**Hand-over after the customer visit: three-jaw electric gripper**

The customer builds small assembly and test cells that pick up round parts of up to 0.1 kg. They need an electric gripper whose three jaws close together and centre the part. They have no air supply and no room for a separate control box. Plan for 3,000 a year, at a middle price.

**Gripping**
- 10 mm travel on each jaw, 3 to 10 N a jaw, adjustable
- Full stroke within 0.4 s, repeating within 0.03 mm
- 150 N pressed straight down on the jaws, at worst all on one
- 0.62 N m on any jaw from its finger

**Room, without fingers or mating cable**
- Height up to 105 mm
- Within an 85 mm circle about the gripping axis, jaws open
- Mass up to 550 g

**Cell**
- Dry, indoors, IP40
- 24 V DC, 7.2 W
- Modbus RTU over RS485, two inputs and two outputs
- One 8-pin M8 lead
- A status light visible from one side

**Their brackets (heights above the gripper's base)**
- Two opposite sides: four M4 screws, 43.5 mm across, at 20 and 50 mm. Some brackets use M3 bolts right through. Two 3 mm pins, 43.5 mm apart, at 35 mm.
- A third side: four M4, 30 mm across, at 25 and 45 mm. Two 3 mm pins, 30 mm apart, at 35 mm.
- Underneath: four M4 on 45 x 12 mm, and two 3 mm pins 45 mm apart.

**Their fingers**
- Two M3 screws 14 mm apart along the travel, with a 2.5 mm pin between them, 6 mm from the inner screw.

---

## From the brief to a gripper

**1. The loads that size it.** Three jaws at 10 N need 30 N of rack force. With a friction of 0.15, they hold 3 x 10 x 0.15 = 4.5 N against a part weighing 1 N. The harder cases are 150 N on one jaw, 0.62 N m from a finger, and one jaw blocked while the motor pushes at its peak.

**2. One pinion, three racks.** A scroll disc would also centre the jaws and would hold the part without power. But 10 mm of lift in 300 degrees at 20 mm radius gives a slope of 5.5 degrees. With a friction of 0.15 its efficiency is about 38%, and a 3 N grip set by motor current would drift with the grease. A rack and pinion loses little, so I take that, although it lets go without current.

**3. Rails in a pinwheel.** Each rail lies 8 mm beside its radius. Closed, the carriages clear one another by 0.8 mm. Open, their corners reach 37 mm from the axis, a 74 mm circle. With rails on the radius, the carriages would meet about 4.5 mm sooner, and the jaws' outer corners would widen the circle to about 81 mm. The jaw's leg would also stand 5.25 mm from the rack's pitch line, not 2.75 mm, so a blocked jaw would twist its rack harder.

**4. Thirty teeth.** Module 0.5 and 30 teeth give a pitch radius of 7.5 mm. Closed, each rack's end clears its neighbour's front edge by 1.0 mm. With 24 teeth they would overlap by 1.25 mm.

**5. Motor and reduction.**
- Needed: 30 N x 7.5 mm = 0.225 N m.
- Given: 10 mN m x 36 x 0.8 = 0.288 N m, which leaves 28% for friction in guides and racks. A single 6:1 stage would give under 0.06 N m.
- Stroke: 10 mm turns the pinion 76 degrees. At 255 degrees/s that takes 0.30 s, with the motor at 1,530 rpm.
- Peak: 0.58 N m / 7.5 mm = 77 N, all on one rack if its jaw is blocked. At least 2.75 mm of full tooth overlaps, so the root sees 77 / (2.75 x 0.5 x 0.36) = 156 MPa, against over 300 MPa in endurance for case-hardened steel.
- Bearings: in a normal grip the three side forces on the pinion cancel. With one jaw blocked, the upper 685 bearing takes 82 N x 14 / 5.5 = 209 N. The gearhead's supplier must confirm this.

**6. Controller beside the motor.** The 31 x 58 mm board is larger than the body's 37.5 x 33 mm opening. Laid flat it would become two boards. With the leads' room under the motor kept, these would add 2 x (1.2 + 5) = 12.4 mm and make the gripper 106 mm high. It therefore stands beside the 24 mm motor. I move the drive axis 3.25 mm off the body's centre, which leaves 5 mm over the board for its parts. On a centred axis 1.8 mm would remain.

**7. Mesh depth fixed by faces.** The rail lies against a shoulder on the head, the jaw's lip against the carriage, and the rack's tenon in a 90 degree vee in the leg. The tolerances add up to 0.13 mm. Backlash of 0.05 mm on rack and on pinion allows 0.1 / (2 tan 20°) = 0.137 mm, so nobody sets the depth. Runout and tooth errors must fit in the 0.007 mm left, or the teeth be thinned.

**8. A rack joint that survives a blocked jaw.** The tooth force turns the rack with 77 x 2.75 + 28 x 28.5 = 1,010 N mm. Clamped with about 1,200 N, the 7 mm vee starts to lift at 2 x 600 x 7 / 6 = 1,400 N mm. A quarter less clamp leaves 1,050 N mm, so before release I must measure the clamp or lower the peak current. Along the travel friction alone holds it: 1,200 / sin 45° x 0.15 = 255 N against 77 N. That freedom lets the three racks be evened out at assembly.

**9. Head and drive plate.** Two of the three head screws fall outside the body's section. They enter a 5 mm plate that nests in the head, carries the gear motor and closes the body's top. The skirt stops 0.2 mm above the body, so the head seats on the plate alone. Take a strip of the 4 mm roof only as wide as the rail, carrying 150 N alone with the jaw closed: 150 x 20.5 / (7 x 4² / 6) = 165 MPa, against about 275 MPa for 6061-T6. With the load on the gripping axis the lever is 32.5 mm and the stress 261 MPa. The legs meet the ends of their slots as stops.

**10. Wires that never flex.** Supply, motor and encoder leads run in the free room under the encoder board to sockets on the controller's back. No wire moves with the jaws. The 14 x 12 mm hatch behind the side cover lets the supply plug through.

## Pieces at 3,000 a year

- **Body:** 6063-T6 extrusion, sawn and milled. Milling the cavity would need a 5 mm cutter to work through 64 mm. The 8 mm end walls hold the mounting holes.
- **Head, drive plate, covers:** 6061-T6, milled. One set-up cuts the plate's outline, motor seat and holes; another cuts the head's rail seats and leg slots.
- **Jaws:** 7075-T6, milled, for finger threads only 3.5 mm long.
- **Racks, pinion:** 16MnCr5. Teeth are cut, pointed and case hardened, then the locating faces are ground.
- **Board carrier:** 5052-H32 sheet, laser cut and bent.
- **Small pieces:** brass magnet hub, acetal encoder spacer and polycarbonate window, all turned; die-cut polyester insulator.
- **Controller and encoder boards:** FR4, etched and fitted with their parts.
- **Bought:** gear motor as one tested unit, size 7 ball guides, M8 panel plug, magnet, thermal pad, connectors, standoffs, dowels and screws.

## Assembly, where the racks must find the pinion

1. Press the dowels into the body and bond the window. Fit the side cover with its panel plug.
2. Bond magnet and hub to the motor shaft. Add the spacer and encoder board.
3. Clinch the standoffs into the board carrier and lay on insulator and thermal pad. Screw the carrier and gear motor to the drive plate. Fit the pinion. The driver in the plate's channel tightens its set screw and times it.
4. Fit the controller and plug in motor and encoder. Lower this unit onto the dowels, screw it down and plug in the supply.
5. Build guides, jaws and racks onto the head, with the rack screws only snug.
6. Grease the teeth. Put a 26 mm plug gauge between the jaws to hold them on their open stops, and lower the head. The pointed teeth find each other within 0.45 mm. Screw the head to the plate.
7. Align the encoder. With the gauge still in, let the motor draw the racks until all three bear alike, then tighten their screws from above. Take out the gauge, close the bottom cover, home the jaws and calibrate the force.

**Service:** take off the bottom cover, unplug the supply, take off the head, unscrew the plate and lift the drive out by it. Refitting repeats the end of step 4, then, with the rack screws loosened to snug, steps 6 and 7.

## Check against the brief

| Target | Verdict |
|---|---|
| 10 mm a jaw | Met; the stops allow 10.04 mm, and the drawings must hold leg and slot lengths to 0.02 mm each after anodising, which leaves at least 10.04 - 2 x 0.02 = 10.00 mm |
| 10 N a jaw | Met by torque, 28% or 2.8 N a jaw in hand for friction; drag of guides, racks and slot covers to be measured |
| 3 N a jaw | To be tested; friction sets the lower limit |
| Stroke in 0.4 s | Met, 0.30 s at steady speed, with 0.1 s left to start and stop, which takes the rotor (1.2 g cm²) about 0.2 mN m of its 10 mN m |
| 0.03 mm repeatability | To be tested; closing the same way takes up the backlash |
| 0.1 kg part | Met at 10 N up to (4.5 - 1) / 0.1 = 35 m/s² of arm acceleration; finger friction decides at 3 N |
| 150 N down | Not shown: with the load on the axis, the roof's 261 MPa is too near 275 MPa, more so if repeated. Calculate it with its rail and thicken it if needed; whole stack to be tested |
| 0.62 N m | To be tested, with the guide's moment rating |
| 105 mm high | Met, 94 mm |
| 85 mm circle | Met, 74 mm |
| 550 g | Met by estimate, 430 to 460 g; to be weighed |
| 24 V, 7.2 W | 7.2 W rated, to be tested under load; the 0.6 A peak takes 14.4 W, which the customer must allow or the controller limit |
| Modbus, inputs, outputs, M8 lead | Plug and eight wires provided; circuit and software to be tested |
| Status light | Window provided at 42 mm; a bracket on that side hides it unless cut out there, which the customer must agree to; brightness to be tested |
| IP40 | Missed at the head: the leg slots open into the rack room. The plate separates it from the electronics, whose enclosure is to be tested. Before release each slot must get a folding cover that keeps out a 1 mm wire over the whole travel; a rigid one would slide out to 33 + 10 = 43 mm from the axis, past the 85 mm circle. Its room beside the neighbour's closed carriage is still to be checked, and its drag raises the lowest grip. The model still lacks these covers |
| Brackets and fingers | Hole patterns met; pins underneath must reach through the 4.5 mm cover into the body; if the customer's are shorter, the cover must locate them |
| Middle price | Not costed; needs quotes for 3,000 a year before release |

**Trade-offs, the first still open**
- With the jaws open, one carriage corner stands 0.8 mm past the window face. A bracket there must end below 84 mm. On the two opposite sides the head stands out by 17 mm, so brackets there must end below 68 mm. The customer must confirm both limits; otherwise a longer body must lift the head.
- A controller change means meshing the racks again with the gauge.

## Parts dropped in a power cut

There is no brake: when the supply is cut, the jaws let go, and a moving arm can throw the part at someone. The manual must therefore require a guard round the cell that stops a 0.1 kg part thrown at the arm's top speed, and that keeps people out while the arm moves. Whether the customer's cells have one is still to be asked; without it the gripper needs a brake.

design.py (build123d, millimetres) builds the pieces and their assembly, and ends with product, the parts list, where each made piece names the folder of its shop programs. Its other words: bodies: what moves as one, the first standing still; joins: how the copies of a body hold; joints: a tree, each at 0 in the pose drawn; stops: copies that meet at the end of a range; couples: gears, screws, belts and cables; cables: drawn only; order: each copy with the way it comes from, and how far; show: about six seconds of the product at work; carries: the load of its use; yearly: how many are made in a year; spec: the ratings, loads, sizes and flows of such a product; drives: what moves each axis; tools: tool points with their payload; unit: two parts of one bought reducer or screw. Part 1 of 2:

FILE: design.py
"""Three-jaw electric centric gripper: 10 mm a jaw, 3 to 10 N, 24 V, controller built in.

A brushless servo motor turns a pinion through two planetary stages. Three racks lie round the
pinion in a pinwheel; each hangs from the leg of a jaw that runs on a ball guide on top of the head.
Sizes marked OUT are measured from the drive axis along a jaw's travel, those marked SIDE across it.
"""
import math

from build123d import *


# Socket screws: pitch, clearance hole, counterbore, head diameter, key, countersunk head diameter
SCREWS = {
    2: dict(pitch=0.4, clear=2.4, bore=4.2, head=3.8, key=1.5, cone=4.5),
    2.5: dict(pitch=0.45, clear=2.9, bore=5.0, head=4.5, key=2.0, cone=5.6),
    3: dict(pitch=0.5, clear=3.4, bore=6.0, head=5.5, key=2.5, cone=6.7),
    4: dict(pitch=0.7, clear=4.5, bore=7.5, head=7.0, key=3.0, cone=9.0),
}
EDGE = 0.3  # broken edges and lead-ins
SINK_UNDER = 0.1  # a countersunk head lies this far under its face

# Body
BODY_X, BODY_Y, BODY_H = 53.5, 38, 64
BODY_CORNER = 1
RECESS_DEEP, RECESS_BROAD, RECESS_NARROW = 0.5, 31, 20
CAVITY_X, CAVITY_Y, CAVITY_R = 37.5, 33, 2.5
MOUNT_THREAD, MOUNT_THROUGH = 4, 3.3  # M4, drilled through for M3 bolts
MOUNT_LEVEL = 35  # height of the pin holes above the base
BROAD_PITCH, BROAD_RISE, BROAD_DEEP = 43.5, 30, 8
NARROW_PITCH, NARROW_RISE, NARROW_DEEP = 30, 20, 5
PIN_D, BROAD_PIN_DEEP, NARROW_PIN_DEEP = 3, 3, 2.5
FOOT_X, FOOT_Y, FOOT_DEEP, FOOT_PIN_DEEP = 45, 12, 8, 4  # mounting holes in the bottom
HATCH_Y, HATCH_Z, HATCH_R = 14, 12, 3.5  # way for the supply lead

# Status window
WINDOW_LEVEL, WINDOW_D, WINDOW_STEM, WINDOW_SEAT = 42, 5, 4, 1.5
WINDOW_DOME, WINDOW_PLAY = 0.3, 0.1  # the crown stays under a bracket that is bolted to this face

# Bottom cover
COVER_T = 4.5
COVER_FLOOR, COVER_LIP, COVER_LIP_H, COVER_PLAY = 2, 1.5, 1.5, 0.25
COVER_SCREW, COVER_SCREW_L, COVER_SCREW_Y, COVER_THREAD_DEEP = 2.5, 10, 28, 6.5
COVER_PIN_HOLE, COVER_NOTCH = 3.4, 4  # the lip is notched for the controller's lower edge

# Side cover and its M8 panel plug (IEC 61076-2-104, A coding, 8 pins)
SIDE_W, SIDE_H, SIDE_T, SIDE_R, SIDE_LEVEL = 32, 31, 3, 2, 23.5
SIDE_SPIGOT, SIDE_PLAY = 2, 0.1
SIDE_SCREW, SIDE_SCREW_L, SIDE_SCREW_Y, SIDE_SCREW_Z, SIDE_THREAD_DEEP = 2.5, 8, 25, 18, 6
INLET_LEVEL = 29.5
INLET_THREAD, INLET_PITCH, INLET_TAIL = 8, 0.5, 4.5
INLET_HEX, INLET_HEX_T, INLET_NOSE, INLET_BORE = 10, 2.5, 7, 5.6
INLET_PIN, INLET_PIN_CIRCLE, INLET_CUP = 0.6, 3.6, 2

# Head: a circle with three flats, one of them flush with the window face
HEAD_R, HEAD_FLAT, HEAD_H, HEAD_EDGE = 36, 30, 14, 0.5
HEAD_TOP_WALL, SKIRT, LEDGE, NEST_R = 4, 1.5, 1, 6
SKIRT_GAP = 0.2  # the skirt ends short of the body, so that the head seats on the drive plate alone
HEAD_SCREW, HEAD_SCREW_L, HEAD_SCREW_R, HEAD_SINK = 3, 10, 26, 3.5
HEAD_BOSS_R, HEAD_BOSS_BLEND = 4, 4.5
SLOT_GAP, SLOT_OVERRUN, SLOT_R = 1, 1.2, 3
STOP_UNDER, STOP_GAP, STOP_R = 2.5, 0.02, 2  # the slot's lower part stops the leg
SHOULDER_W, SHOULDER_H, SHOULDER_FROM, SHOULDER_TO = 1.2, 1, 3, 32
JAW_ANGLES = (-60, 60, 180)
STROKE = 10

# Ball guide, miniature size 7
RAIL_L, RAIL_W, RAIL_H, RAIL_GROOVE, RAIL_GROOVE_Z = 33, 7, 4.8, 0.35, 3.2
RAIL_OUT, RAIL_SIDE, RAIL_PITCH = 17, 8, 15
RAIL_SCREW, RAIL_SCREW_L, RAIL_BORE, RAIL_SINK = 2, 6, 4.2, 2.3
GUIDE_H, GUIDE_GAP, GUIDE_PLAY = 8, 1.5, 0.03
CARRIAGE_OUT = 22  # jaws open
CARRIAGE_L, CARRIAGE_W, CARRIAGE_BLOCK, CARRIAGE_CAP_STEP, CARRIAGE_SEAL = 22.5, 17, 13.5, 0.15, 0.8
CARRIAGE_HOLES, CARRIAGE_THREAD_DEEP = (8, 12), 2.5

# Jaw, about the middle of its carriage
JAW_T, JAW_OUTER, JAW_INNER, JAW_CORNER, JAW_NOTCH_R, JAW_EDGE = 3.5, 11, 9, 1, 4, 0.2
JAW_SCREW, JAW_SCREW_L, JAW_SINK = 2, 3, 2.5
FINGER_THREAD, FINGER_HOLES, FINGER_PIN = 3, (-6, 8), 2.5
LEG_L, LEG_W, LEG_GAP = 9, 7.5, 0.5
LEG_SCREW, LEG_SCREW_L, LEG_SINK = 2.5, 16, 4
LIP_W, LIP_H = 0.8, 0.8  # reference edge: bears on the ground side of the carriage's steel block
VEE_L, VEE_W, VEE_H = 7, 5.6, 1  # 90 degree vee along the travel: the screw draws the rack's tenon into it without play
VEE_SLOT, VEE_SLOT_DEEP = 3, 2  # relief in the vee's root

# Rack and pinion, 20 degrees. The depth of mesh is fixed by faces, and needs no setting: pinion on its shaft +-0.02, pilot 0.01, nest 0.03,
# rail shoulder 0.02, guide 0.025, lip to vee 0.01, vee to pitch line 0.015; together 0.13 at worst, where the backlash leaves 0.137.
MODULE, PINION_TEETH, PRESSURE_ANGLE, BACKLASH = 0.5, 30, 20, 0.05  # backlash on each of the two
RACK_FACE, RACK_DEPTH, RACK_GAPS, RACK_FLOAT, RACK_BEVEL, RACK_HEEL, RACK_BLEND = 4, 4, 11, 0.5, 2, 3, 2.2
PINION_FACE, PINION_HUB_D, PINION_HUB_L, PINION_ROUND, PINION_BLEND = 4, 11, 4, 4.5, 0.3
PINION_NOSE_D, PINION_NOSE_L = 7, 0.3  # stands on the inner ring of the gearhead's bearing
PINION_RELIEF = 0.05  # the flatted part of the bore is not ground after hardening, and stands clear of the shaft
SET_SCREW, SET_SCREW_L, SET_SCREW_KEY, SET_SCREW_LEVEL = 2.5, 3, 1.3, 2.4
POINT_W = 1.25  # the gaps open to this width where the teeth enter each other

# Drive plate
PLATE_T, PLATE_PLAY = 5, 0.03
PLATE_SCREW, PLATE_SCREW_L, PLATE_SINK, PLATE_SCREW_X, PLATE_SCREW_Y, PLATE_THREAD_DEEP = 3, 8, 3.2, 43, 24, 7
DOWEL_D, DOWEL_L, DOWEL_IN, DOWEL_Y, DOWEL_PRESS, DOWEL_SLIP, DOWEL_SLOT = 3, 8, 4, 6, 2.98, 3.03, 3.8
POCKET_W, POCKET_DEEP = 13, 3.5
PLATE_POCKETS = [((9, 22.5), -20, 26), ((9, -22.5), 20, 26)]  # middle, angle, length
CHANNEL_W = 3  # way for a straight driver to the pinion's set screw
SEAT_DEEP, SEAT_PLAY, SEAT_R = 0.5, 0.15, 1.5  # seats for the board carrier's tabs

# Brushless servo motor with planetary gearhead; levels are measured down from its mounting face
DRIVE_D, GEARHEAD_L, MOTOR_L = 24, 24, 22
PILOT_D, PILOT_H, PILOT_PLAY = 14, 1.5, 0.02
DRIVE_SCREW, DRIVE_SCREW_L, DRIVE_SCREW_CIRCLE, DRIVE_SINK, DRIVE_THREAD_DEEP = 2, 6, 20, 2.2, 4
SHAFT_D, SHAFT_FLAT, SHAFT_PLAY, FLAT_PLAY, FLAT_FROM = 5, 4.5, 0.02, 0.02, 2
STAGE_MODULE, SUN_TEETH, PLANET_TEETH, RING_TEETH, STAGE_BACKLASH = 0.3, 12, 24, 60, 0.04
PLANET_FACE, PLANET_PIN, PLANET_PLAY, CARRIER_D, CARRIER_T = 4, 2.5, 0.04, 16, 1.8
OUTPUT_PLANET_LEVEL, INPUT_PLANET_LEVEL, END_PLAY = -15, -21.2, 0.1
OUTPUT_BEARING, OUTPUT_BEARING_LEVELS = (5, 11, 5), (-9, -3.5)  # 685
MOTOR_BEARING, MOTOR_BEARING_LEVELS = (3, 7, 3), (-45.5, -25)  # 683
MOTOR_SPIGOT_D, MOTOR_SPIGOT_H, MOTOR_FRONT_T, MOTOR_REAR_T = 20, 2.4, 1, 4.5
STATOR_D, STATOR_BORE, STATOR_L, STATOR_LEVEL, STATOR_SLOTS = 22, 11, 11, -38.75, 9
STATOR_YOKE, STATOR_TOOTH, STATOR_SHOE, STATOR_MOUTH, COIL_T, AIR_GAP = 1.4, 2, 0.7, 1, 1.1, 0.3
TAIL_D, TAIL_L, TAIL_PLAY, TAIL_PILOT_D, TAIL_PILOT_H, TAIL_THREAD_DEEP = 2, 4.5, 0.03, 12, 1, 3.5
MOTOR_LEAD_ANGLE, MOTOR_LEAD_LEVEL, MOTOR_GROMMET = 130, -43.5, (1, 4.5, 2)

# Encoder
MAGNET_D, MAGNET_T, GLUE_GAP = 6, 2.5, 0.05
HUB_D, HUB_L, HUB_GAP = 8, 6, 1.5
SPACER_D, SPACER_H, SPACER_BORE = 24, 10, 12.1
ENCODER_D, ENCODER_T, ENCODER_SOCKET_X = 24, 1, -5.5
ENCODER_SCREW, ENCODER_SCREW_L, ENCODER_SCREW_PITCH, ENCODER_HOLE = 2, 14, 18, 2.2

# Controller and its carrier; places on the board are across and up from the middle of its lower edge
BOARD_W, BOARD_H, BOARD_T, BOARD_R, BOARD_LEVEL = 31, 58, 1.2, 1, 5.5
BOARD_HOLES, BOARD_HOLE, BOARD_SCREW, BOARD_SCREW_L = [(-9.5, 13), (9.5, 13), (0, 52.5)], 2.7, 2.5, 4
BRACKET_X, BRACKET_T, BRACKET_R, BRACKET_FLANGE, BRACKET_FOOT = 9.5, 1.5, 1.5, 9, 13
BRACKET_W, BRACKET_CORNER, NOTCH_W, NOTCH_DEEP, NOTCH_R, TAB_BEVEL = 32, 2, 16, 4.5, 1, 4.5
BRACKET_SCREW, BRACKET_SCREW_L, BRACKET_SCREW_X, BRACKET_SCREW_Y = 2.5, 6, 5.5, 26
STANDOFF_D, STANDOFF_L, STANDOFF_HEX, STANDOFF_HEAD_T, CLINCH_D, CLINCH_W = 4.2, 3, 4.8, 0.3, 3.7, 0.6
FILM_T, FILM_W, FILM_H, FILM_HOLE = 0.25, 30, 50.5, 4.5
PAD_T, PAD_W, PAD_H, PAD_AT = 1.5, 12, 14, (7, 32.5)

# Wire-to-board connectors, JST GH and SH: ways, pitch, socket height, socket width over the contacts, place on the board
# The controller's three stand on its back, below the encoder board: their mouths face the free room there, their latches the body's open end.
SUPPLY_SOCKET = dict(ways=8, pitch=1.25, high=4.25, more=4.5, at=(-7.8, 3))
ENCODER_SOCKET = dict(ways=5, pitch=1, high=2.9, more=3, at=(3.9, 3))
MOTOR_SOCKET = dict(ways=3, pitch=1, high=2.9, more=3, at=(11.75, 3))
SOCKET_FRONT, SOCKET_BACK, SOCKET_DEEP, SOCKET_WALL = 2.5, 1.6, 3.2, 0.45
PLUG_L, PLUG_MORE, PLUG_PLAY, PLUG_BARB = 5.5, 1.8, 0.04, 0.35
LATCH_W, LATCH_L, LATCH_H = 5, 2, 0.8  # press tab of the supply plug
WIRE_D, WIRE_BEND, WIRE_LEVEL, WIRE_RISE, WIRE_DROP_X, WIRE_SPREAD, WIRE_FOOT_X = 0.8, 3.5, 5, 7, -17, 0.6, -15.8

# Worked-out places
BODY_TOP = COVER_T + BODY_H
HEAD_TOP = BODY_TOP + HEAD_H
JAW_LEVEL = HEAD_TOP + GUIDE_H
AXIS_X = BODY_X / 2 - HEAD_FLAT
PITCH_R = MODULE * PINION_TEETH / 2
TOOTH_PITCH = math.pi * MODULE
RACK_LEVEL = BODY_TOP + PLATE_T + RACK_FLOAT
PINION_LEVEL = RACK_LEVEL + (RACK_FACE - PINION_FACE) / 2 - PINION_HUB_L
PINION_H = PINION_HUB_L + PINION_FACE
PINION_PHASE = JAW_ANGLES[-1] - 90  # a tooth points at each rack, and the set screw along the plate's channel
CHANNEL_FLOOR = PINION_LEVEL + SET_SCREW_LEVEL - CHANNEL_W / 2 - BODY_TOP
LEG_AT = (JAW_OUTER - LEG_L / 2, -(CARRIAGE_W + LEG_W) / 2 - LEG_GAP)
LEG_OUT, LEG_SIDE = CARRIAGE_OUT + LEG_AT[0], RAIL_SIDE + LEG_AT[1]
LEG_FOOT = RACK_LEVEL + RACK_FACE + RACK_FLOAT - JAW_LEVEL
TENON_AT, TENON_H = (LEG_OUT, LEG_SIDE + PITCH_R), RACK_FLOAT + VEE_H
PLANET_ORBIT = STAGE_MODULE * (SUN_TEETH + PLANET_TEETH) / 2
STAGE_RATIO = 1 + RING_TEETH / SUN_TEETH
MOTOR_REAR = -GEARHEAD_L - MOTOR_L
HUB_LEVEL = BODY_TOP + MOTOR_REAR - HUB_GAP - HUB_L
SPACER_LEVEL = BODY_TOP + MOTOR_REAR - SPACER_H
ENCODER_LEVEL = SPACER_LEVEL - ENCODER_T
BRACKET_TOP = BODY_TOP + SEAT_DEEP
BOARD_X = BRACKET_X + STANDOFF_L
WINDOW_X = BODY_X / 2 - RECESS_DEEP - WINDOW_SEAT
WINDOW_STEM_L = WINDOW_X - CAVITY_X / 2 - EDGE


def grid(across, along, about=(0, 0)):
    return [(about[0] + i * across / 2, about[1] + k * along / 2) for i, k in ((-1, -1), (1, -1), (1, 1), (-1, 1))]


def polar(radius, angle):
    return radius * math.cos(math.radians(angle)), radius * math.sin(math.radians(angle))


# Hole patterns; those of the body's side faces are across and up from the body's lower end
BROAD_THREADS = grid(BROAD_PITCH, BROAD_RISE, (0, MOUNT_LEVEL - COVER_T))
BROAD_PINS = [(k * BROAD_PITCH / 2, MOUNT_LEVEL - COVER_T) for k in (-1, 1)]
NARROW_THREADS = grid(NARROW_PITCH, NARROW_RISE, (0, MOUNT_LEVEL - COVER_T))
NARROW_PINS = [(k * NARROW_PITCH / 2, MOUNT_LEVEL - COVER_T) for k in (-1, 1)]
SIDE_THREADS = grid(SIDE_SCREW_Y, SIDE_SCREW_Z, (0, SIDE_LEVEL - COVER_T))
SIDE_SCREWS = grid(SIDE_SCREW_Y, SIDE_SCREW_Z)
FOOT_THREADS = grid(FOOT_X, FOOT_Y)
FOOT_PINS = [(k * FOOT_X / 2, 0) for k in (-1, 1)]
COVER_SCREWS = grid(FOOT_X, COVER_SCREW_Y)
PLATE_SCREWS = grid(PLATE_SCREW_X, PLATE_SCREW_Y)
DOWELS = [(k * PLATE_SCREW_X / 2, k * DOWEL_Y) for k in (-1, 1)]
BRACKET_SCREWS = [(BRACKET_SCREW_X, k * BRACKET_SCREW_Y / 2) for k in (-1, 1)]
STANDOFFS = [(y, z + BOARD_LEVEL - BRACKET_TOP) for y, z in BOARD_HOLES]
HEAD_SCREWS = [polar(HEAD_SCREW_R, a + 60) for a in JAW_ANGLES]
DRIVE_SCREWS = [polar(DRIVE_SCREW_CIRCLE / 2, 45 + 90 * k) for k in range(4)]
ENCODER_SCREWS = [(0, k * ENCODER_SCREW_PITCH / 2) for k in (-1, 1)]
RAIL_SCREWS = [(RAIL_OUT + k * RAIL_PITCH / 2, RAIL_SIDE) for k in (-1, 1)]
JAW_SCREWS = grid(*CARRIAGE_HOLES)
INLET_PINS = [polar(INLET_PIN_CIRCLE / 2, 90 + 360 * k / 7) for k in range(7)] + [(0, 0)]
PLANET_ANGLES = (0, 120, 240)
RACK_GAP_PLACES = [((k - 1) * TOOTH_PITCH, 0) for k in range(RACK_GAPS)]

UP = (Align.CENTER, Align.CENTER, Align.MIN)
DOWN = (Align.CENTER, Align.CENTER, Align.MAX)
FRONT_FACE = Plane((0, -BODY_Y / 2, 0), x_dir=(1, 0, 0), z_dir=(0, -1, 0))
BACK_FACE = Plane((0, BODY_Y / 2, 0), x_dir=(-1, 0, 0), z_dir=(0, 1, 0))
WINDOW_FACE = Plane((BODY_X / 2, 0, 0), x_dir=(0, 1, 0), z_dir=(1, 0, 0))
INLET_FACE = Plane((-BODY_X / 2, 0, 0), x_dir=(0, -1, 0), z_dir=(-1, 0, 0))


def about_axis(points):
    """Places in the body's plan, measured from the drive axis."""
    return [(x - AXIS_X, y) for x, y in points]


def bored(d, deep, lead=0.0):
    """The room of a hole that goes down from z = 0, with a lead-in."""
    with BuildPart(mode=Mode.PRIVATE) as room:
        Cylinder(d / 2, deep, align=DOWN)
        if lead:
            Cone(d / 2, d / 2 + lead, lead, align=DOWN)
    return room.part


def pointing():
    """The room of a 90 degree notch that opens one tooth gap at z = 0: it goes down from there, +x toward the tips, the pitch line on x = 0."""
    half = POINT_W / 2
    with BuildPart(mode=Mode.PRIVATE) as room:
        with BuildSketch(Plane.YZ.offset(-MODULE)):
            Polygon((-half, 0), (0, -half), (half, 0), align=None)
        extrude(amount=3 * MODULE)
        with Locations((-MODULE, 0)):
            Cone(0, half, half, align=DOWN)
    return room.part


def involute(module, count, backlash, addendum=1.0, dedendum=1.25):
    """The section of a spur gear, one tooth on +x."""
    pitch = module * count / 2
    base, tip, root = pitch * math.cos(math.radians(PRESSURE_ANGLE)), pitch + addendum * module, pitch - dedendum * module
    roll = lambda r: math.sqrt(max((r / base) ** 2 - 1, 0))
    unwound = lambda r: roll(r) - math.atan(roll(r))
    half = lambda r: math.degrees((math.pi * module / 2 - backlash) / (2 * pitch) + unwound(pitch) - unwound(r))
    flank, step = (max(base, root), pitch, tip), 360 / count
    with BuildSketch(mode=Mode.PRIVATE) as section:
        with BuildLine():
            for a in (k * step for k in range(count)):
                for side in (-1, 1):
                    ThreePointArc([polar(r, a + side * half(r)) for r in flank])
                    if root < base:
                        Line(polar(root, a + side * half(base)), polar(base, a + side * half(base)))
                ThreePointArc([polar(tip, a + side * half(tip)) for side in (-1, 0, 1)])
                ThreePointArc(polar(root, a + half(root)), polar(root, a + step / 2), polar(root, a + step - half(root)))
        make_face()
    return section.sketch


# ---------------------------------------------------------------- outlines

def cover_plan():
    with BuildSketch(mode=Mode.PRIVATE) as plan:
        Rectangle(BODY_X, BODY_Y)
        chamfer(plan.vertices(), BODY_CORNER)
    return plan.sketch


def body_section():
    """The extruded profile."""
    with BuildSketch(mode=Mode.PRIVATE) as section:
        add(cover_plan())
        for angle, face, floor in ((0, BODY_X, RECESS_NARROW), (90, BODY_Y, RECESS_BROAD), (180, BODY_X, RECESS_NARROW), (270, BODY_Y, RECESS_BROAD)):
            with Locations(Rot(0, 0, angle) * Pos(face / 2, 0)):
                Polygon((0, -floor / 2 - RECESS_DEEP), (0, floor / 2 + RECESS_DEEP), (-RECESS_DEEP, floor / 2), (-RECESS_DEEP, -floor / 2), align=None, mode=Mode.SUBTRACT)
        RectangleRounded(CAVITY_X, CAVITY_Y, CAVITY_R, mode=Mode.SUBTRACT)
    return section.sketch


def head_plan(inset=0.0, corner=0.0):
    with BuildSketch(mode=Mode.PRIVATE) as plan:
        RegularPolygon(HEAD_FLAT - inset, 3, major_radius=False, rotation=60)
        Circle(HEAD_R - inset, mode=Mode.INTERSECT)
        if corner:
            fillet(plan.vertices(), corner)
    return plan.sketch


def rack_room():
    with BuildSketch(mode=Mode.PRIVATE) as plan:
        add(head_plan(SKIRT + LEDGE, NEST_R))
        with Locations(HEAD_SCREWS):
            Circle(HEAD_BOSS_R, mode=Mode.SUBTRACT)
        fillet([v for v in plan.vertices() if min(math.dist((v.X, v.Y), p) for p in HEAD_SCREWS) < HEAD_BOSS_R + EDGE], HEAD_BOSS_BLEND)
    return plan.sketch


def leg_slot(overrun, corner):
    with BuildSketch(mode=Mode.PRIVATE) as plan:
        with Locations((LEG_OUT - STROKE / 2, LEG_SIDE)):
            RectangleRounded(LEG_L + STROKE + 2 * overrun, LEG_W + 2 * SLOT_GAP, corner)
    return plan.sketch


def rail_shoulder():
    with BuildSketch(mode=Mode.PRIVATE) as plan:
        with Locations(((SHOULDER_FROM + SHOULDER_TO) / 2, RAIL_SIDE + (RAIL_W + SHOULDER_W) / 2)):
            Rectangle(SHOULDER_TO - SHOULDER_FROM, SHOULDER_W)
    return plan.sketch


def jaw_plan():
    side, far = CARRIAGE_W / 2, LEG_AT[1] - LEG_W / 2
    notch = (JAW_OUTER - LEG_L, -side - LIP_W)
    with BuildSketch(mode=Mode.PRIVATE) as plan:
        Polygon((-JAW_INNER, side), (-JAW_INNER, notch[1]), notch, (notch[0], far), (JAW_OUTER, far), (JAW_OUTER, side), align=None)
        corners = plan.vertices().sort_by_distance(notch)
        fillet(corners[1:], JAW_CORNER)
        fillet(plan.vertices().sort_by_distance(notch)[0], JAW_NOTCH_R)
    return plan.sketch


def leg_plan():
    with BuildSketch(mode=Mode.PRIVATE) as plan:
        with Locations(LEG_AT):
            RectangleRounded(LEG_L, LEG_W, JAW_CORNER)
    return plan.sketch


def rack_plan():
    """The rack before its teeth are cut: x along the jaw's travel, the pitch line on y = 0."""
    start, end, back, ear = -TOOTH_PITCH, LEG_OUT + VEE_L / 2, MODULE - RACK_DEPTH, TENON_AT[1] + VEE_W / 2
    root = (end - VEE_L, MODULE)
    with BuildSketch(mode=Mode.PRIVATE) as plan:
        Polygon((start, MODULE), (start, back), (end, back), (end, ear), (root[0], ear), root, align=None)
        chamfer(plan.vertices().sort_by_distance((start, back))[0], RACK_BEVEL)
        chamfer(plan.vertices().sort_by_distance((end, back))[0], RACK_HEEL)
        fillet(plan.vertices().sort_by_distance(root)[0], RACK_BLEND)
    return plan.sketch


def tenon_plan():
    with BuildSketch(mode=Mode.PRIVATE) as plan:
        with Locations(TENON_AT):
            Rectangle(VEE_L, VEE_W)
    return plan.sketch


def plate_pockets():
    with BuildSketch(mode=Mode.PRIVATE) as plan:
        for middle, angle, length in PLATE_POCKETS:
            with Locations(middle):
                SlotOverall(length, POCKET_W, rotation=angle)
    return plan.sketch


def carrier_seats():
    """The outlines of the board carrier's two tabs, about the drive axis."""
    tip, back = BRACKET_X + BRACKET_T - BRACKET_FLANGE - SEAT_PLAY - AXIS_X, BRACKET_X + BRACKET_T + SEAT_DEEP - AXIS_X
    inner, outer = NOTCH_W / 2 - SEAT_PLAY, BRACKET_W / 2 + SEAT_PLAY
    with BuildSketch(mode=Mode.PRIVATE) as plan:
        Polygon((tip, inner + TAB_BEVEL), (tip + TAB_BEVEL, inner), (back, inner), (back, outer), (tip, outer), align=None)
        fillet(plan.vertices(), SEAT_R)
        mirror(about=Plane.XZ)
    return plan.sketch


def dowel_slot():
    """One dowel locates the plate; the other, in a slot along the line of the two, clocks it."""
    with BuildSketch(mode=Mode.PRIVATE) as plan:
        with Locations(about_axis(DOWELS)[1]):
            SlotOverall(DOWEL_SLOT, DOWEL_SLIP, rotation=math.degrees(math.atan2(2 * DOWEL_Y, PLATE_SCREW_X)))
    return plan.sketch


def cover_lip(inset=0.0):
    with BuildSketch(mode=Mode.PRIVATE) as plan:
        RectangleRounded(CAVITY_X - 2 * (COVER_PLAY + inset), CAVITY_Y - 2 * (COVER_PLAY + inset), CAVITY_R + 2 * inset)
    return plan.sketch


def side_cover_plan():
    with BuildSketch(mode=Mode.PRIVATE) as plan:
        RectangleRounded(SIDE_W, SIDE_H, SIDE_R)
    return plan.sketch


def hatch_plan(level, play=0.0):
    with BuildSketch(mode=Mode.PRIVATE) as plan:
        with Locations((0, level)):
            RectangleRounded(HATCH_Y - 2 * play, HATCH_Z - 2 * play, HATCH_R - play)
    return plan.sketch


# ---------------------------------------------------------------- made pieces

def make_body():
    with BuildPart() as body:
        extrude(body_section(), amount=BODY_H)
        # lead-ins of the cavity
        chamfer([e for f in (body.faces().sort_by(Axis.Z)[k] for k in (0, -1)) for e in f.inner_wires()[0].edges()], EDGE)
        # mounting holes in the broad faces
        for face in (FRONT_FACE, BACK_FACE):
            with Locations(face):
                with Locations(BROAD_THREADS):
                    add(bored(MOUNT_THROUGH, BODY_Y), mode=Mode.SUBTRACT)
                    add(bored(MOUNT_THREAD, BROAD_DEEP), mode=Mode.SUBTRACT)
                with Locations(BROAD_PINS):
                    add(bored(PIN_D, BROAD_PIN_DEEP, EDGE), mode=Mode.SUBTRACT)
        # mounting holes and status window in the narrow face
        with Locations(WINDOW_FACE):
            with Locations(NARROW_THREADS):
                add(tapped(MOUNT_THREAD, NARROW_DEEP), mode=Mode.SUBTRACT)
            with Locations(NARROW_PINS):
                add(bored(PIN_D, NARROW_PIN_DEEP, EDGE), mode=Mode.SUBTRACT)
            with Locations((0, WINDOW_LEVEL - COVER_T, -RECESS_DEEP)):
                add(bored(WINDOW_D, WINDOW_SEAT), mode=Mode.SUBTRACT)
                add(bored(WINDOW_STEM, (BODY_X - CAVITY_X) / 2), mode=Mode.SUBTRACT)
        # hatch and threads for the side cover
        extrude(INLET_FACE * hatch_plan(INLET_LEVEL - COVER_T), amount=-(BODY_X - CAVITY_X) / 2, mode=Mode.SUBTRACT)
        with Locations(INLET_FACE):
            with Locations(SIDE_THREADS):
                add(tapped(SIDE_SCREW, SIDE_THREAD_DEEP), mode=Mode.SUBTRACT)
        # threads and dowel holes for the drive plate
        with Locations((0, 0, BODY_H)):
            with Locations(PLATE_SCREWS):
                add(tapped(PLATE_SCREW, PLATE_THREAD_DEEP), mode=Mode.SUBTRACT)
            with Locations(DOWELS):
                add(bored(DOWEL_PRESS, DOWEL_IN + 1, EDGE), mode=Mode.SUBTRACT)
        # threads for the bottom cover and the bottom mounting
        with Locations(Rot(180, 0, 0)):
            with Locations(COVER_SCREWS):
                add(tapped(COVER_SCREW, COVER_THREAD_DEEP), mode=Mode.SUBTRACT)
            with Locations(FOOT_THREADS):
                add(tapped(MOUNT_THREAD, FOOT_DEEP), mode=Mode.SUBTRACT)
            with Locations(FOOT_PINS):
                add(bored(PIN_D, FOOT_PIN_DEEP, EDGE), mode=Mode.SUBTRACT)
    return body.part


def tap_drill(d):
    return round(d - SCREWS[d]["pitch"], 2)


def tap_drill_deep(d, deep):
    return deep + 1.6 * SCREWS[d]["pitch"]


def tapped(d, deep):
    """The room of a blind thread, with the drilled hole under it."""
    with BuildPart(mode=Mode.PRIVATE) as room:
        Cylinder(d / 2, deep, align=DOWN)
        Cylinder(tap_drill(d) / 2, tap_drill_deep(d, deep), align=DOWN)
    return room.part


def make_bottom_cover():
    screw = SCREWS[COVER_SCREW]
    with BuildPart() as cover:
        extrude(cover_plan(), amount=COVER_T)
        chamfer(cover.edges().group_by(Axis.Z)[0], EDGE)
        extrude(Pos(0, 0, COVER_T) * cover_lip(), amount=COVER_LIP_H)
        chamfer(cover.edges().group_by(Axis.Z)[-1], EDGE)
        extrude(Pos(0, 0, COVER_FLOOR) * cover_lip(COVER_LIP), amount=COVER_T, mode=Mode.SUBTRACT)
        with Locations((BOARD_X + BOARD_T / 2, 0, COVER_T)):
            Box(COVER_NOTCH, BODY_Y, COVER_LIP_H, align=UP, mode=Mode.SUBTRACT)
        with Locations(Rot(180, 0, 0)):
            with Locations(COVER_SCREWS):
                CounterSinkHole(screw["clear"] / 2, screw["cone"] / 2 + SINK_UNDER, counter_sink_angle=90)
            with Locations(FOOT_THREADS):
                Hole(SCREWS[MOUNT_THREAD]["clear"] / 2)
            with Locations(FOOT_PINS):
                Hole(COVER_PIN_HOLE / 2)
    return cover.part


def make_side_cover():
    screw = SCREWS[SIDE_SCREW]
    with BuildPart() as cover:
        extrude(side_cover_plan(), amount=SIDE_T)
        chamfer(cover.edges().group_by(Axis.Z)[-1], EDGE)
        extrude(hatch_plan(INLET_LEVEL - SIDE_LEVEL, SIDE_PLAY), amount=-SIDE_SPIGOT)
        chamfer(cover.edges().group_by(Axis.Z)[0], EDGE)
        with Locations((0, 0, SIDE_T)):
            with Locations(SIDE_SCREWS):
                CounterSinkHole(screw["clear"] / 2, screw["cone"] / 2 + SINK_UNDER, counter_sink_angle=90)
            with Locations((0, INLET_LEVEL - SIDE_LEVEL)):
                Hole(INLET_THREAD / 2)  # M8 x 0.5 for the panel plug
    return cover.part


def make_head():
    screw = SCREWS[HEAD_SCREW]
    with BuildPart() as head:
        extrude(Pos(0, 0, SKIRT_GAP) * head_plan(), amount=HEAD_H - SKIRT_GAP)
        chamfer(head.edges().group_by(Axis.Z)[-1], HEAD_EDGE)
        chamfer(head.edges().group_by(Axis.Z)[0], EDGE)
        # nest for the drive plate and room for the racks
        extrude(head_plan(SKIRT, NEST_R), amount=PLATE_T, mode=Mode.SUBTRACT)
        chamfer(head.faces().sort_by(Axis.Z)[0].inner_wires()[0].edges(), EDGE)
        extrude(rack_room(), amount=HEAD_H - HEAD_TOP_WALL, mode=Mode.SUBTRACT)
        for angle in JAW_ANGLES:
            seat = Location((0, 0, HEAD_H), (0, 0, angle))
            extrude(seat * rail_shoulder(), amount=SHOULDER_H)
            extrude(seat * leg_slot(SLOT_OVERRUN, SLOT_R), amount=-STOP_UNDER, mode=Mode.SUBTRACT)
            extrude(seat * leg_slot(STOP_GAP, STOP_R), amount=-(HEAD_H - PLATE_T - RACK_FACE), mode=Mode.SUBTRACT)
            with Locations(seat):
                with Locations(RAIL_SCREWS):
                    Hole(RAIL_SCREW / 2, HEAD_TOP_WALL)
        with Locations((0, 0, HEAD_H)):
            with Locations(HEAD_SCREWS):
                Hole(screw["clear"] / 2)
                add(bored(screw["bore"], HEAD_SINK, EDGE / 2), mode=Mode.SUBTRACT)
    return head.part


def make_drive_plate():
    """Closes the head from below and carries the drive."""
    with BuildPart() as plate:
        extrude(head_plan(SKIRT + PLATE_PLAY, NEST_R), amount=PLATE_T)
        Hole(PILOT_D / 2)
        chamfer(plate.edges().group_by(Axis.Z)[-1], EDGE)
        with Locations(about_axis(DOWELS)[0]):
            Hole(DOWEL_SLIP / 2)
        extrude(dowel_slot(), amount=PLATE_T, mode=Mode.SUBTRACT)
        chamfer(plate.edges().group_by(Axis.Z)[0], EDGE)
        extrude(Pos(0, 0, PLATE_T) * plate_pockets(), amount=-POCKET_DEEP, mode=Mode.SUBTRACT)
        with Locations(Location((0, 0, CHANNEL_FLOOR), (0, 0, PINION_PHASE))):
            Box(HEAD_R, CHANNEL_W, PLATE_T, align=(Align.MIN, Align.CENTER, Align.MIN), mode=Mode.SUBTRACT)
        extrude(carrier_seats(), amount=SEAT_DEEP, dir=(0, 0, 1), mode=Mode.SUBTRACT)
        with Locations((0, 0, PLATE_T)):
            for size, sink, places in ((PLATE_SCREW, PLATE_SINK, about_axis(PLATE_SCREWS)), (DRIVE_SCREW, DRIVE_SINK, DRIVE_SCREWS)):
                with Locations(places):
                    CounterBoreHole(SCREWS[size]["clear"] / 2, SCREWS[size]["bore"] / 2, sink)
            with Locations(HEAD_SCREWS):
                Hole(HEAD_SCREW / 2)
            with Locations(about_axis(BRACKET_SCREWS)):
                Hole(BRACKET_SCREW / 2)
    return plate.part


def make_jaw():
    with BuildPart() as jaw:
        extrude(jaw_plan(), amount=JAW_T)
        chamfer(jaw.edges().group_by(Axis.Z)[-1], JAW_EDGE)
        with BuildSketch():  # lip along the carriage
            add(jaw_plan())
            split(bisect_by=Plane.XZ.offset(CARRIAGE_W / 2))
        extrude(amount=LIP_H, dir=(0, 0, -1))
        extrude(leg_plan(), amount=LEG_FOOT)
        with BuildSketch(Plane.YZ):  # vee for the rack's tenon
            with Locations((LEG_AT[1], LEG_FOOT)):
                RegularPolygon(VEE_W / 2, 4)
                Rectangle(VEE_W, 2 * VEE_SLOT_DEEP, mode=Mode.INTERSECT)
                Rectangle(VEE_SLOT, 2 * VEE_SLOT_DEEP)
        extrude(amount=JAW_OUTER, mode=Mode.SUBTRACT)
        with Locations((0, 0, JAW_T)):
            with Locations(LEG_AT):
                Hole(SCREWS[LEG_SCREW]["clear"] / 2)
                add(bored(SCREWS[LEG_SCREW]["bore"], LEG_SINK, EDGE), mode=Mode.SUBTRACT)
            with Locations(JAW_SCREWS):
                CounterBoreHole(SCREWS[JAW_SCREW]["clear"] / 2, SCREWS[JAW_SCREW]["bore"] / 2, JAW_SINK)
            with Locations([(x, 0) for x in FINGER_HOLES]):
                Hole(FINGER_THREAD / 2)
            add(bored(FINGER_PIN, JAW_T, EDGE / 2), mode=Mode.SUBTRACT)
    return jaw.part


def make_rack():
    slope = math.tan(math.radians(PRESSURE_ANGLE))
    half = lambda y: (TOOTH_PITCH / 2 + BACKLASH) / 2 + y * slope
    root, tip = -1.25 * MODULE, MODULE
    with BuildPart() as rack:
        extrude(rack_plan(), amount=RACK_FACE)
        extrude(Pos(0, 0, RACK_FACE) * tenon_plan(), amount=TENON_H)
        chamfer(rack.edges().group_by(Axis.Z)[-1].filter_by(Axis.X), VEE_H)
        with Locations((*TENON_AT, RACK_FACE + TENON_H)):
            Hole(LEG_SCREW / 2)
        with BuildSketch():
            with Locations(RACK_GAP_PLACES):
                Polygon((-half(root), root), (half(root), root), (half(tip), tip), (-half(tip), tip), align=None)
        extrude(amount=RACK_FACE, mode=Mode.SUBTRACT)
        # the lower ends of the teeth are pointed to enter the pinion
        with Locations(RACK_GAP_PLACES):
            add(Rot(180, 0, -90) * pointing(), mode=Mode.SUBTRACT)
    return rack.part


def make_pinion():
    """Centred by its round bore, driven by the flat above it, and held without play by a set screw on the shaft's flat."""
    with BuildPart() as pinion:
        with Locations((0, 0, PINION_NOSE_L)):
            Cylinder(PINION_HUB_D / 2, PINION_HUB_L - PINION_NOSE_L, align=UP)
        chamfer(pinion.edges().group_by(Axis.Z)[0], EDGE)
        extrude(Pos(0, 0, PINION_HUB_L) * involute(MODULE, PINION_TEETH, BACKLASH), amount=PINION_FACE)
        fillet(pinion.faces().filter_by(Plane.XY).sort_by(Axis.Z)[1].inner_wires()[0].edges(), PINION_BLEND)
        Cylinder(PINION_NOSE_D / 2, PINION_NOSE_L, align=UP)
        # the upper ends of the teeth are chamfered and pointed to enter the racks
        with BuildSketch(Plane.XZ):
            tip = PITCH_R + MODULE
            Polygon((tip - MODULE, PINION_H), (tip + MODULE, PINION_H - 2 * MODULE), (tip + MODULE, PINION_H), align=None)
        revolve(axis=Axis.Z, mode=Mode.SUBTRACT)
        with Locations((0, 0, PINION_H)):
            with PolarLocations(PITCH_R, PINION_TEETH, 180 / PINION_TEETH):
                add(pointing(), mode=Mode.SUBTRACT)
        with BuildSketch(Plane.XY.offset(PINION_ROUND)):
            Circle(SHAFT_D / 2 + PINION_RELIEF)
            with Locations((SHAFT_FLAT - SHAFT_D / 2 + PINION_RELIEF, 0)):
                Rectangle(SHAFT_D, SHAFT_D, align=(Align.MIN, Align.CENTER), mode=Mode.SUBTRACT)
        extrude(amount=PINION_H - PINION_ROUND, mode=Mode.SUBTRACT)
        with Locations(Rot(180, 0, 0)):
            add(bored(SHAFT_D, PINION_ROUND, EDGE), mode=Mode.SUBTRACT)
        with Locations(Location((PINION_HUB_D / 2, 0, SET_SCREW_LEVEL), (0, 90, 0))):
            add(bored(SET_SCREW, PINION_HUB_D / 2), mode=Mode.SUBTRACT)
    return pinion.part


def make_light_window():
    head, stem, rim = (WINDOW_D - WINDOW_PLAY) / 2, (WINDOW_STEM - WINDOW_PLAY) / 2, WINDOW_SEAT
    with BuildPart() as window:
        with BuildSketch(Plane.XZ):
            with BuildLine():
                Polyline((0, rim + WINDOW_DOME), (0, -WINDOW_STEM_L), (stem - EDGE, -WINDOW_STEM_L), (stem, EDGE - WINDOW_STEM_L), (stem, 0), (head, 0), (head, rim))
                RadiusArc((0, rim + WINDOW_DOME), (head, rim), (head ** 2 + WINDOW_DOME ** 2) / (2 * WINDOW_DOME))
            make_face()
        revolve(axis=Axis.Z)
    return window.part


def make_magnet_hub():
    with BuildPart() as hub:
        Cylinder(HUB_D / 2, HUB_L, align=UP)
        chamfer(hub.edges().filter_by(GeomType.CIRCLE), EDGE / 2)
        with Locations((0, 0, HUB_L)):
            add(bored(TAIL_D, HUB_L, EDGE), mode=Mode.SUBTRACT)
        with Locations(Rot(180, 0, 0)):
            add(bored(MAGNET_D + 2 * GLUE_GAP, MAGNET_T, EDGE), mode=Mode.SUBTRACT)
    return hub.part


def make_encoder_spacer():
    with BuildPart() as spacer:
        Cylinder(SPACER_D / 2, SPACER_H, align=UP)
        Hole(SPACER_BORE / 2)
        chamfer(spacer.edges().group_by(Axis.Z)[-1], EDGE)
        with Locations(ENCODER_SCREWS):
            Hole(SCREWS[ENCODER_SCREW]["clear"] / 2)
    return spacer.part


def carrier_blank():
    """Hangs from two seats in the drive plate by its tabs beside the gearhead: x from its back, z from its top."""
    drop, outer, tip = BRACKET_TOP - BRACKET_FOOT, BRACKET_R + BRACKET_T, BRACKET_T - BRACKET_FLANGE
    with BuildPart(mode=Mode.PRIVATE) as carrier:
        with BuildSketch(Plane.XZ) as section:
            Polygon((0, -drop), (BRACKET_T, -drop), (BRACKET_T, 0), (tip, 0), (tip, -BRACKET_T), (0, -BRACKET_T), align=None)
            fillet(section.vertices().sort_by_distance((BRACKET_T, 0, 0))[0], outer)
            fillet(section.vertices().sort_by_distance((0, -BRACKET_T, 0))[0], BRACKET_R)
        extrude(amount=BRACKET_W / 2, both=True)
        fillet(carrier.edges().filter_by(Axis.X).group_by(Axis.Z)[0] + carrier.edges().filter_by(Axis.Z).group_by(Axis.X)[0], BRACKET_CORNER)
        with BuildSketch(Plane.YZ):
            RectangleRounded(NOTCH_W, 2 * NOTCH_DEEP, NOTCH_R)
        extrude(amount=BRACKET_FLANGE, both=True, mode=Mode.SUBTRACT)
        chamfer(carrier.edges().filter_by(Axis.Z).group_by(Axis.X)[0].sort_by(Axis.Y)[1:3], TAB_BEVEL)
        with Locations([(x - BRACKET_X, y, 0) for x, y in BRACKET_SCREWS]):
            Hole(SCREWS[BRACKET_SCREW]["clear"] / 2, BRACKET_T)
        with Locations(Plane.YZ.offset(BRACKET_T)):
            with Locations(STANDOFFS):
                Hole(STANDOFF_D / 2, BRACKET_T)
    return carrier.part


def make_board_carrier():
    """As clinched: each standoff's head has sunk in, and has driven the sheet into its groove."""
    with BuildPart() as carrier:
        add(carrier_blank())
        with BuildSketch(Plane.YZ):
            with Locations(STANDOFFS):
                RegularPolygon(STANDOFF_HEX / 2, 6, major_radius=False)
        extrude(amount=STANDOFF_HEAD_T, mode=Mode.SUBTRACT)
        with BuildSketch(Plane.YZ.offset(STANDOFF_HEAD_T)):
            with Locations(STANDOFFS):
                Circle(STANDOFF_D / 2)
                Circle(CLINCH_D / 2, mode=Mode.SUBTRACT)
        extrude(amount=CLINCH_W)
    return carrier.part


def make_insulator():
    """Polyester film between carrier and board, in the board's coordinates."""
    with BuildPart() as film:
        with BuildSketch():
            with Locations((0, BRACKET_FOOT - BOARD_LEVEL + FILM_H / 2)):
                RectangleRounded(FILM_W, FILM_H, BRACKET_CORNER)
            with Locations(BOARD_HOLES):
                Circle(FILM_HOLE / 2, mode=Mode.SUBTRACT)
        extrude(amount=FILM_T)
    return film.part


def make_thermal_pad():
    """Lies behind the motor bridge, drawn at its free thickness."""
    with BuildPart() as pad:
        with BuildSketch():
            RectangleRounded(PAD_W, PAD_H, BOARD_R)
        extrude(amount=PAD_T)
    return pad.part


def make_controller_board():
    with BuildPart() as board:
        with BuildSketch():
            with Locations((0, BOARD_H / 2)):
                RectangleRounded(BOARD_W, BOARD_H, BOARD_R)
            with Locations(BOARD_HOLES):
                Circle(BOARD_HOLE / 2, mode=Mode.SUBTRACT)
        extrude(amount=BOARD_T)
    return board.part


def make_encoder_board():
    with BuildPart() as board:
        with BuildSketch():
            Circle(ENCODER_D / 2)
            with Locations(ENCODER_SCREWS):
                Circle(ENCODER_HOLE / 2, mode=Mode.SUBTRACT)
        extrude(amount=ENCODER_T)
    return board.part


# ---------------------------------------------------------------- ball guide

def rail_section(play=0.0):
    with BuildSketch(Plane.YZ, mode=Mode.PRIVATE) as section:
        Rectangle(RAIL_W + 2 * play, RAIL_H + play, align=(Align.CENTER, Align.MIN))
        chamfer(section.vertices().group_by(Axis.Y)[-1], EDGE / 2)
        with Locations([(k * RAIL_W / 2, RAIL_GROOVE_Z) for k in (-1, 1)]):  # ball tracks
            RegularPolygon(RAIL_GROOVE - play, 4, mode=Mode.SUBTRACT)
            if play:
                Rectangle(2 * play, RAIL_GROOVE, mode=Mode.SUBTRACT)
    return section.sketch


def make_rail():
    with BuildPart() as rail:
        extrude(rail_section(), amount=RAIL_L / 2, both=True)
        with Locations([(k * RAIL_PITCH / 2, 0, RAIL_H) for k in (-1, 1)]):
            CounterBoreHole(SCREWS[RAIL_SCREW]["clear"] / 2, RAIL_BORE / 2, RAIL_SINK)
    return rail.part


def make_carriage():
    high, step = GUIDE_H - GUIDE_GAP, CARRIAGE_CAP_STEP
    with BuildPart() as carriage:
        with Locations((0, 0, GUIDE_GAP)):
            Box(CARRIAGE_BLOCK, CARRIAGE_W, high, align=UP)
            chamfer(carriage.edges().filter_by(Axis.X).group_by(Axis.Z)[-1], step)
            Box(CARRIAGE_L - 2 * CARRIAGE_SEAL, CARRIAGE_W - step, high - step, align=UP)  # end caps
            Box(CARRIAGE_L, CARRIAGE_W - 2 * step, high - 2 * step, align=UP)  # end seals
        extrude(rail_section(GUIDE_PLAY), amount=CARRIAGE_L / 2, both=True, mode=Mode.SUBTRACT)
        with Locations([(x, y, GUIDE_H) for x, y in JAW_SCREWS]):
            Hole(JAW_SCREW / 2, CARRIAGE_THREAD_DEEP)
    return carriage.part


# ---------------------------------------------------------------- gear motor, bought as one tested unit

def sun_section():
    return Rot(0, 0, 180 / SUN_TEETH) * involute(STAGE_MODULE, SUN_TEETH, STAGE_BACKLASH)


def make_gearhead_housing():
    seat = OUTPUT_BEARING_LEVELS[0]
    with BuildPart() as housing:
        Cylinder(DRIVE_D / 2, GEARHEAD_L, align=DOWN)
        Cylinder((PILOT_D - PILOT_PLAY) / 2, PILOT_H, align=UP)
        chamfer(housing.edges().group_by(Axis.Z)[-1], EDGE)
        Hole(OUTPUT_BEARING[1] / 2 - 0.7)
        with Locations((0, 0, seat)):
            Cylinder(OUTPUT_BEARING[1] / 2, OUTPUT_BEARING_LEVELS[1] + OUTPUT_BEARING[2] - seat, align=UP, mode=Mode.SUBTRACT)
        ring = involute(STAGE_MODULE, RING_TEETH, -STAGE_BACKLASH, addendum=1.25, dedendum=1.0)
        extrude(Pos(0, 0, seat) * ring, amount=-GEARHEAD_L, dir=(0, 0, 1), mode=Mode.SUBTRACT)
        with Locations((0, 0, -GEARHEAD_L)):
            Cylinder(MOTOR_SPIGOT_D / 2, MOTOR_SPIGOT_H, align=UP, mode=Mode.SUBTRACT)
        with Locations(DRIVE_SCREWS):
            add(bored(DRIVE_SCREW, DRIVE_THREAD_DEEP), mode=Mode.SUBTRACT)
    return housing.part


def planet_carrier(level):
    """A disc with three pins for the planets that lie at this level."""
    with BuildPart(mode=Mode.PRIVATE) as carrier:
        with Locations((0, 0, level + PLANET_FACE + END_PLAY)):
            Cylinder(CARRIER_D / 2, CARRIER_T, align=UP)
            with Locations([polar(PLANET_ORBIT, a) for a in PLANET_ANGLES]):
                Cylinder(PLANET_PIN / 2, PLANET_FACE + END_PLAY, align=DOWN)
    return carrier.part


def make_output_carrier():
    disc, end = OUTPUT_PLANET_LEVEL + PLANET_FACE + END_PLAY + CARRIER_T, PINION_LEVEL + PINION_H - BODY_TOP - EDGE
    with BuildPart() as output:
        add(planet_carrier(OUTPUT_PLANET_LEVEL))
        with Locations((0, 0, disc)):
            Cylinder(SHAFT_D / 2 + 0.7, OUTPUT_BEARING_LEVELS[0] - disc, align=UP)
            Cylinder(SHAFT_D / 2, PILOT_H - disc, align=UP)
            Cylinder((SHAFT_D - SHAFT_PLAY) / 2, end - disc, align=UP)
        chamfer(output.edges().group_by(Axis.Z)[-1], EDGE)
        with Locations(Rot(0, 0, PINION_PHASE) * Pos(SHAFT_FLAT - SHAFT_D / 2 - FLAT_PLAY, 0, FLAT_FROM)):
            Box(SHAFT_D, SHAFT_D, PINION_H, align=(Align.MIN, Align.CENTER, Align.MIN), mode=Mode.SUBTRACT)
    return output.part


def make_sun_carrier():
    disc = INPUT_PLANET_LEVEL + PLANET_FACE + END_PLAY + CARRIER_T
    with BuildPart() as carrier:
        add(planet_carrier(INPUT_PLANET_LEVEL))
        extrude(Pos(0, 0, disc) * sun_section(), amount=OUTPUT_PLANET_LEVEL + PLANET_FACE - disc, dir=(0, 0, 1))
    return carrier.part


def make_planet():
    with BuildPart() as planet:
        extrude(involute(STAGE_MODULE, PLANET_TEETH, STAGE_BACKLASH), amount=PLANET_FACE, dir=(0, 0, 1))
        Hole((PLANET_PIN + PLANET_PLAY) / 2)
    return planet.part

def make_motor_case():
    with BuildPart() as case:
        with Locations((0, 0, -GEARHEAD_L)):
            Cylinder(DRIVE_D / 2, MOTOR_L, align=DOWN)
            chamfer(case.edges().filter_by(GeomType.CIRCLE), EDGE)
            Cylinder(MOTOR_SPIGOT_D / 2, MOTOR_SPIGOT_H, align=UP)
        with Locations((0, 0, MOTOR_REAR)):
            Cylinder(TAIL_PILOT_D / 2, TAIL_PILOT_H, align=DOWN)
        with Locations((0, 0, MOTOR_REAR + MOTOR_REAR_T)):
            Cylinder(STATOR_D / 2, MOTOR_L - MOTOR_REAR_T - MOTOR_FRONT_T, align=UP, mode=Mode.SUBTRACT)
        with Locations((0, 0, MOTOR_BEARING_LEVELS[0])):
            Cylinder(MOTOR_BEARING[1] / 2, MOTOR_BEARING_LEVELS[1] + MOTOR_BEARING[2] - MOTOR_BEARING_LEVELS[0], align=UP, mode=Mode.SUBTRACT)
        Hole(MOTOR_BEARING[1] / 2 - 0.7)
        with Locations([Location((x, y, MOTOR_REAR), (180, 0, 0)) for x, y in ENCODER_SCREWS]):
            add(bored(ENCODER_SCREW, TAIL_THREAD_DEEP), mode=Mode.SUBTRACT)
        with Locations(Rot(0, 0, MOTOR_LEAD_ANGLE) * Pos(DRIVE_D / 2, 0, MOTOR_LEAD_LEVEL)):  # outlet of the three phase wires
            Box(*MOTOR_GROMMET)
    return case.part


def make_motor_stator():
    with BuildPart() as stator:
        with BuildSketch(Plane.XY.offset(STATOR_LEVEL)):
            Circle(STATOR_BORE / 2 + STATOR_SHOE)
            with PolarLocations(STATOR_BORE / 2, STATOR_SLOTS, 180 / STATOR_SLOTS):
                Rectangle(4 * STATOR_SHOE, STATOR_MOUTH, mode=Mode.SUBTRACT)
            with PolarLocations(0, STATOR_SLOTS):
                Rectangle((STATOR_D - STATOR_YOKE) / 2, STATOR_TOOTH, align=(Align.MIN, Align.CENTER))
            Circle(STATOR_BORE / 2, mode=Mode.SUBTRACT)
        extrude(amount=STATOR_L)
        with BuildSketch(Plane.XY.offset(STATOR_LEVEL)):
            Circle(STATOR_D / 2)
            Circle(STATOR_D / 2 - STATOR_YOKE, mode=Mode.SUBTRACT)
        extrude(amount=STATOR_L)
    return stator.part


def make_motor_winding():
    """Nine coils, connected in three phases by a ring behind them."""
    start, end = STATOR_BORE / 2 + STATOR_SHOE + END_PLAY, STATOR_D / 2 - STATOR_YOKE - EDGE
    with BuildPart() as winding:
        with BuildSketch(*[Rot(0, 0, 360 * k / STATOR_SLOTS) * Plane.YZ.offset(start).location for k in range(STATOR_SLOTS)]):
            with Locations((0, STATOR_LEVEL + STATOR_L / 2)):
                RectangleRounded(STATOR_TOOTH + 2 * COIL_T, STATOR_L + 3 * COIL_T, 1.5 * COIL_T)
                Rectangle(STATOR_TOOTH, STATOR_L, mode=Mode.SUBTRACT)
        extrude(amount=end - start)
        with BuildSketch(Plane.XY.offset(STATOR_LEVEL - COIL_T)):
            Circle(end - EDGE)
            Circle(end - EDGE - COIL_T, mode=Mode.SUBTRACT)
        extrude(amount=-COIL_T)
    return winding.part


def make_motor_shaft():
    rear, front = MOTOR_BEARING_LEVELS
    with BuildPart() as shaft:
        with Locations((0, 0, MOTOR_REAR - TAIL_L)):
            Cylinder((TAIL_D - TAIL_PLAY) / 2, MOTOR_L, align=UP)
        chamfer(shaft.edges().group_by(Axis.Z)[0], EDGE / 2)
        with Locations((0, 0, MOTOR_REAR - HUB_GAP)):
            Cylinder(MOTOR_BEARING[0] / 2, INPUT_PLANET_LEVEL - END_PLAY - MOTOR_REAR + HUB_GAP, align=UP)
        with Locations((0, 0, rear + MOTOR_BEARING[2])):
            Cylinder(MOTOR_BEARING[0] / 2 + 0.5, front - rear - MOTOR_BEARING[2], align=UP)
        extrude(Pos(0, 0, INPUT_PLANET_LEVEL - END_PLAY) * sun_section(), amount=PLANET_FACE + END_PLAY, dir=(0, 0, 1))
    return shaft.part


def make_motor_rotor():
    with BuildPart() as rotor:
        with Locations((0, 0, STATOR_LEVEL)):
            Cylinder(STATOR_BORE / 2 - AIR_GAP, STATOR_L, align=UP)
            Hole(MOTOR_BEARING[0] / 2 + 0.5)
    return rotor.part


def make_inner_ring(size):
    bore, outside, wide = size
    ball, track = (outside - bore) / 4, (outside + bore) / 4
    with BuildPart() as ring:
        Cylinder(track - 0.3 * ball, wide, align=UP)
        Hole(bore / 2)
        with Locations((0, 0, wide / 2)):
            Torus(track, ball / 2 + 0.02, mode=Mode.SUBTRACT)
    return ring.part


def make_outer_ring(size):
    """With its balls and shields."""
    bore, outside, wide = size
    ball, track = (outside - bore) / 4, (outside + bore) / 4
    with BuildPart() as ring:
        Cylinder(outside / 2, wide, align=UP)
        Hole(track + 0.3 * ball)
        with BuildSketch(Plane.XY.offset(wide / 10), Plane.XY.offset(wide * 0.85)):
            Circle(track + ball / 2)
            Circle(track - 0.2 * ball, mode=Mode.SUBTRACT)
        extrude(amount=wide / 20)
        with Locations((0, 0, wide / 2)):
            with PolarLocations(track, 8, 20):
                Sphere(ball / 2)
    return ring.part


# ---------------------------------------------------------------- other bought parts

def make_cap_screw(d, length):
    screw = SCREWS[d]
    with BuildPart() as part:
        Cylinder(screw["head"] / 2, d, align=UP)
        chamfer(part.edges().group_by(Axis.Z)[-1], d / 12)
        Cylinder(d / 2, length, align=DOWN)
        chamfer(part.edges().group_by(Axis.Z)[0], d / 9)
        with BuildSketch(Plane.XY.offset(d)):
            RegularPolygon(screw["key"] / 2, 6, major_radius=False)
        extrude(amount=-0.55 * d, mode=Mode.SUBTRACT)
    return part.part


def make_countersunk_screw(d, length):
    screw = SCREWS[d]
    with BuildPart() as part:
        Cone(d / 2, screw["cone"] / 2, (screw["cone"] - d) / 2, align=DOWN)
        Cylinder(d / 2, length, align=DOWN)
        chamfer(part.edges().group_by(Axis.Z)[0], d / 10)
        with BuildSketch():
            RegularPolygon(0.3 * d, 6, major_radius=False)
        extrude(amount=-0.44 * d, mode=Mode.SUBTRACT)
    return part.part


def make_set_screw():
    with BuildPart() as part:
        Cylinder(SET_SCREW / 2, SET_SCREW_L, align=DOWN)
        chamfer(part.edges().group_by(Axis.Z)[0], EDGE)
        with BuildSketch():
            RegularPolygon(SET_SCREW_KEY / 2, 6, major_radius=False)
        extrude(amount=-0.4 * SET_SCREW_L, mode=Mode.SUBTRACT)
    return part.part


def make_dowel():
    with BuildPart() as dowel:
        Cylinder(DOWEL_D / 2, DOWEL_L, align=UP)
        chamfer(dowel.edges().filter_by(GeomType.CIRCLE), DOWEL_D / 10)
    return dowel.part


def make_standoff():
    with BuildPart() as standoff:
        with BuildSketch():
            RegularPolygon(STANDOFF_HEX / 2, 6, major_radius=False)
        extrude(amount=STANDOFF_HEAD_T)
        Cylinder(CLINCH_D / 2, STANDOFF_L, align=UP)
        with Locations((0, 0, STANDOFF_L)):
            Cylinder(STANDOFF_D / 2, STANDOFF_L - STANDOFF_HEAD_T - CLINCH_W, align=DOWN)
        Hole(BOARD_SCREW / 2)
    return standoff.part


def make_magnet():
    with BuildPart() as magnet:
        Cylinder(MAGNET_D / 2, MAGNET_T, align=UP)
        chamfer(magnet.edges().filter_by(GeomType.CIRCLE), EDGE / 2)
    return magnet.part


def make_inlet_shell():
    with BuildPart() as shell:
        with BuildSketch():
            RegularPolygon(INLET_HEX / 2, 6, major_radius=False)
        extrude(amount=INLET_HEX_T)
        with Locations((0, 0, -INLET_TAIL)):
            Cylinder(INLET_THREAD / 2, INLET_TAIL + INLET_HEX_T + INLET_NOSE, align=UP)
        chamfer(shell.edges().group_by(Axis.Z)[-1] + shell.edges().group_by(Axis.Z)[0], EDGE)
        Hole(INLET_BORE / 2)
    return shell.part


def make_inlet_insert():
    with BuildPart() as insert:
        with BuildSketch(Plane.XY.offset(-INLET_TAIL)):
            Circle(INLET_BORE / 2)
            with Locations(INLET_PINS):
                Circle(INLET_PIN / 2, mode=Mode.SUBTRACT)
        extrude(amount=INLET_TAIL + INLET_HEX_T)
        with BuildSketch(Plane.XY.offset(INLET_HEX_T)):  # key
            with Locations((0, -INLET_BORE / 2)):
                Rectangle(INLET_PIN, 2 * INLET_PIN)
            Circle(INLET_BORE / 2, mode=Mode.INTERSECT)
        extrude(amount=INLET_NOSE - 1)
    return insert.part


def make_inlet_contacts():
    with BuildPart() as contacts:
        with Locations([(x, y, -INLET_TAIL - INLET_CUP) for x, y in INLET_PINS]):
            Cylinder(INLET_PIN / 2, INLET_CUP + INLET_TAIL + INLET_HEX_T + INLET_NOSE - 2, align=UP)
    return contacts.part


def contact_row(kind):
    return [(k - (kind["ways"] - 1) / 2) * kind["pitch"] for k in range(kind["ways"])]
